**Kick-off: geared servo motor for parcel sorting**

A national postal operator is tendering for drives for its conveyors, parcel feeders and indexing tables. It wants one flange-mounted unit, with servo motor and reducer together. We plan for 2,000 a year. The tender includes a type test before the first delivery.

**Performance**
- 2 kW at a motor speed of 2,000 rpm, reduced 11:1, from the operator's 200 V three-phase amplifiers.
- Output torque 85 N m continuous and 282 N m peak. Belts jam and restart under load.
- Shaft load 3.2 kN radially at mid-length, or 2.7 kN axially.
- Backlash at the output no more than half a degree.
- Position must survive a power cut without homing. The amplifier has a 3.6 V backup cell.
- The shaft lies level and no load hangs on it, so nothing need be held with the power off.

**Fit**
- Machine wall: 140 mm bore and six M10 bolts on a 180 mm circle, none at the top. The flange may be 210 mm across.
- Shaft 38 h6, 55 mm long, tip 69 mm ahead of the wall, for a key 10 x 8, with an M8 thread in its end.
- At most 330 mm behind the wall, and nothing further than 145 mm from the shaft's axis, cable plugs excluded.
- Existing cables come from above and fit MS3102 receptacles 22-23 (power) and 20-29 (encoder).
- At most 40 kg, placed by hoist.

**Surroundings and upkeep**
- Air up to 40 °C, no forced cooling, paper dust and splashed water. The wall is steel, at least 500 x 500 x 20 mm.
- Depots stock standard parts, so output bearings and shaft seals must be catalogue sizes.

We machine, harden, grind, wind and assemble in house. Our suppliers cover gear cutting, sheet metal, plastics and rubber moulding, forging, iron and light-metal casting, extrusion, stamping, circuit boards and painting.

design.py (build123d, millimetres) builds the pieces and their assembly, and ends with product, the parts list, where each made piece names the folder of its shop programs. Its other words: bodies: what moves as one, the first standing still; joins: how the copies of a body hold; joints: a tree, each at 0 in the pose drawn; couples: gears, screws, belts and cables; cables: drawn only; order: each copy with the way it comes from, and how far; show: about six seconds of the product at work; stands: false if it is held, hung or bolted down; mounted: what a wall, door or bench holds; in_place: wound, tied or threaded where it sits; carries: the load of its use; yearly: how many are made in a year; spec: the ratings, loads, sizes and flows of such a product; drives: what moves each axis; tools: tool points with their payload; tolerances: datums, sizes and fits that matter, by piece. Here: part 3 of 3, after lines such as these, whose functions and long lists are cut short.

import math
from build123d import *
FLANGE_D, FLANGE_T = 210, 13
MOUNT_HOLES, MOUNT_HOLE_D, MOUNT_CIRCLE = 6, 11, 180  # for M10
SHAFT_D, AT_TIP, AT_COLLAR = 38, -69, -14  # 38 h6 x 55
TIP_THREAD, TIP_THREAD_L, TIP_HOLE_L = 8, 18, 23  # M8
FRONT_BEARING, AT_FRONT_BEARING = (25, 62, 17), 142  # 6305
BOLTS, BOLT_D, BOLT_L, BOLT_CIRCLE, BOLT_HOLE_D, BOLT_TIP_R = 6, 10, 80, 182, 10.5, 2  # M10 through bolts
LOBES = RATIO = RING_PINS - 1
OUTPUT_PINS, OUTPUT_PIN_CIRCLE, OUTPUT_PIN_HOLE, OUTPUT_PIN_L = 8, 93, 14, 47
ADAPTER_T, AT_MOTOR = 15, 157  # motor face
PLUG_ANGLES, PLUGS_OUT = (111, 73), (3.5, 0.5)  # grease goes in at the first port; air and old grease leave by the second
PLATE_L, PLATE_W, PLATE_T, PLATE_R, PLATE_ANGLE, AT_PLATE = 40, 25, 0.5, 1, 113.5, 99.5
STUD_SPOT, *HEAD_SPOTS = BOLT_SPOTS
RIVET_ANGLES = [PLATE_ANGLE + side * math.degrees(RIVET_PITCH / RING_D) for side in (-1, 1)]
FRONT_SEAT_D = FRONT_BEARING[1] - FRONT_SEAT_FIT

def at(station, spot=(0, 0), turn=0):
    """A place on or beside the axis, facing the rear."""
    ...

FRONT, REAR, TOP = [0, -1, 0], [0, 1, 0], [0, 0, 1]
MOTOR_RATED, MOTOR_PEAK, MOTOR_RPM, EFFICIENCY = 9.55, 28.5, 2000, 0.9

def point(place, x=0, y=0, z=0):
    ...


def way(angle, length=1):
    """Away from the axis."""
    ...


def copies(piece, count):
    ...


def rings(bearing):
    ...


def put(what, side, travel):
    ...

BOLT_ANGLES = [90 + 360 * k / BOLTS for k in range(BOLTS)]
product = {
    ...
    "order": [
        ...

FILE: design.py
        put("Cycloid disc-2", FRONT, 65),
        {"put": ["Eccentric key-1"], "path": [way(0, 5), [0, -65, 0]]},
        # Eccentric and nose bearing are warmed to 90 C and drawn on by a spindle in the shaft's nose, which leaves the 6305 unloaded.
        put(["Eccentric cam-1", *copies("Eccentric rollers", 2)], FRONT, 65),
        put("Disc spacer-1", FRONT, 55),
        put("Cycloid disc-1", FRONT, 50),
        put("Nose spacer-1", FRONT, 35),
        put(rings(6304), FRONT, 35),
        put("Nose circlip-1", FRONT, 20),
        put(copies("Output roller", OUTPUT_PINS), FRONT, 65),
        put("Housing gasket-1", FRONT, 35),
        {"group": "output end", "steps": [
            {"put": ["Output shaft-1"]},
            put(copies("Output pin", OUTPUT_PINS), REAR, 25),
            put(rings(6013), FRONT, 140),
            put("Output casing-1", FRONT, 155),
            put("Casing circlip-1", FRONT, 105),
            put(rings(6308), FRONT, 105),
            put("Seal collar-1", FRONT, 80),
            put("Output seal-1", FRONT, 80),
        ]},
        put("@output end", FRONT, 70),
        put(copies("Bolt washer", len(HEAD_SPOTS)), REAR, 35),
        put(copies("Through bolt", len(HEAD_SPOTS)), REAR, 110),
        *[{"put": [name], "path": [[0, -16, 0], way(angle, 35)]} for piece in ("Lock washer M10", "Nut") for name, angle in zip(copies(piece, BOLTS), BOLT_ANGLES)],
        *[put(name, way(angle), 20) for name, angle in zip(copies("Grease plug", 2), PLUG_ANGLES)],
        put("Eyebolt-1", TOP, 30),
        put("Nameplate-1", way(PLATE_ANGLE), 15),
        *[put(name, way(angle), 15) for name, angle in zip(copies("Drive rivet", 2), RIVET_ANGLES)],
        put("Motor label-1", way(180), 15),
    ],
    "show": [
        *[{"move": {"output": angle}, "seconds": 0.8} for angle in (60, 120, 180)],
        {"move": {"output": 540}, "seconds": 2, "steady": True},
        {"move": {"output": 360}, "seconds": 1.6},
    ],
    "carries": [{"on": ["Output shaft-1"], "newtons": 3200}],
    "stands": False,
    "mounted": ["Output casing-1"],
    # The 6305's seat is drawn in the middle of 62 M7.
    "tolerances": {"Front bracket": {"features": [{"at": [FRONT_SEAT_D / 2, 0, AT_FRONT_BEARING + FRONT_BEARING[2] / 2 - AT_MOTOR], "size": "JS7"}]}},
    "spec": {
        "grams": 34000,
        "size": [FLANGE_D, None, None],
        "volts": 200,
        "watts": 2000,
        "mates": [["Output casing-1", f"PCD {MOUNT_CIRCLE}"], ["Output shaft-1", f"M{TIP_THREAD}"]],
        "loads": [{"joint": "output", "newton_metres": round(MOTOR_PEAK * RATIO * EFFICIENCY)}, {"on": "Output shaft-1", "newtons": 2700, "way": REAR, "at": point(at(AT_TIP))}],
    },
}
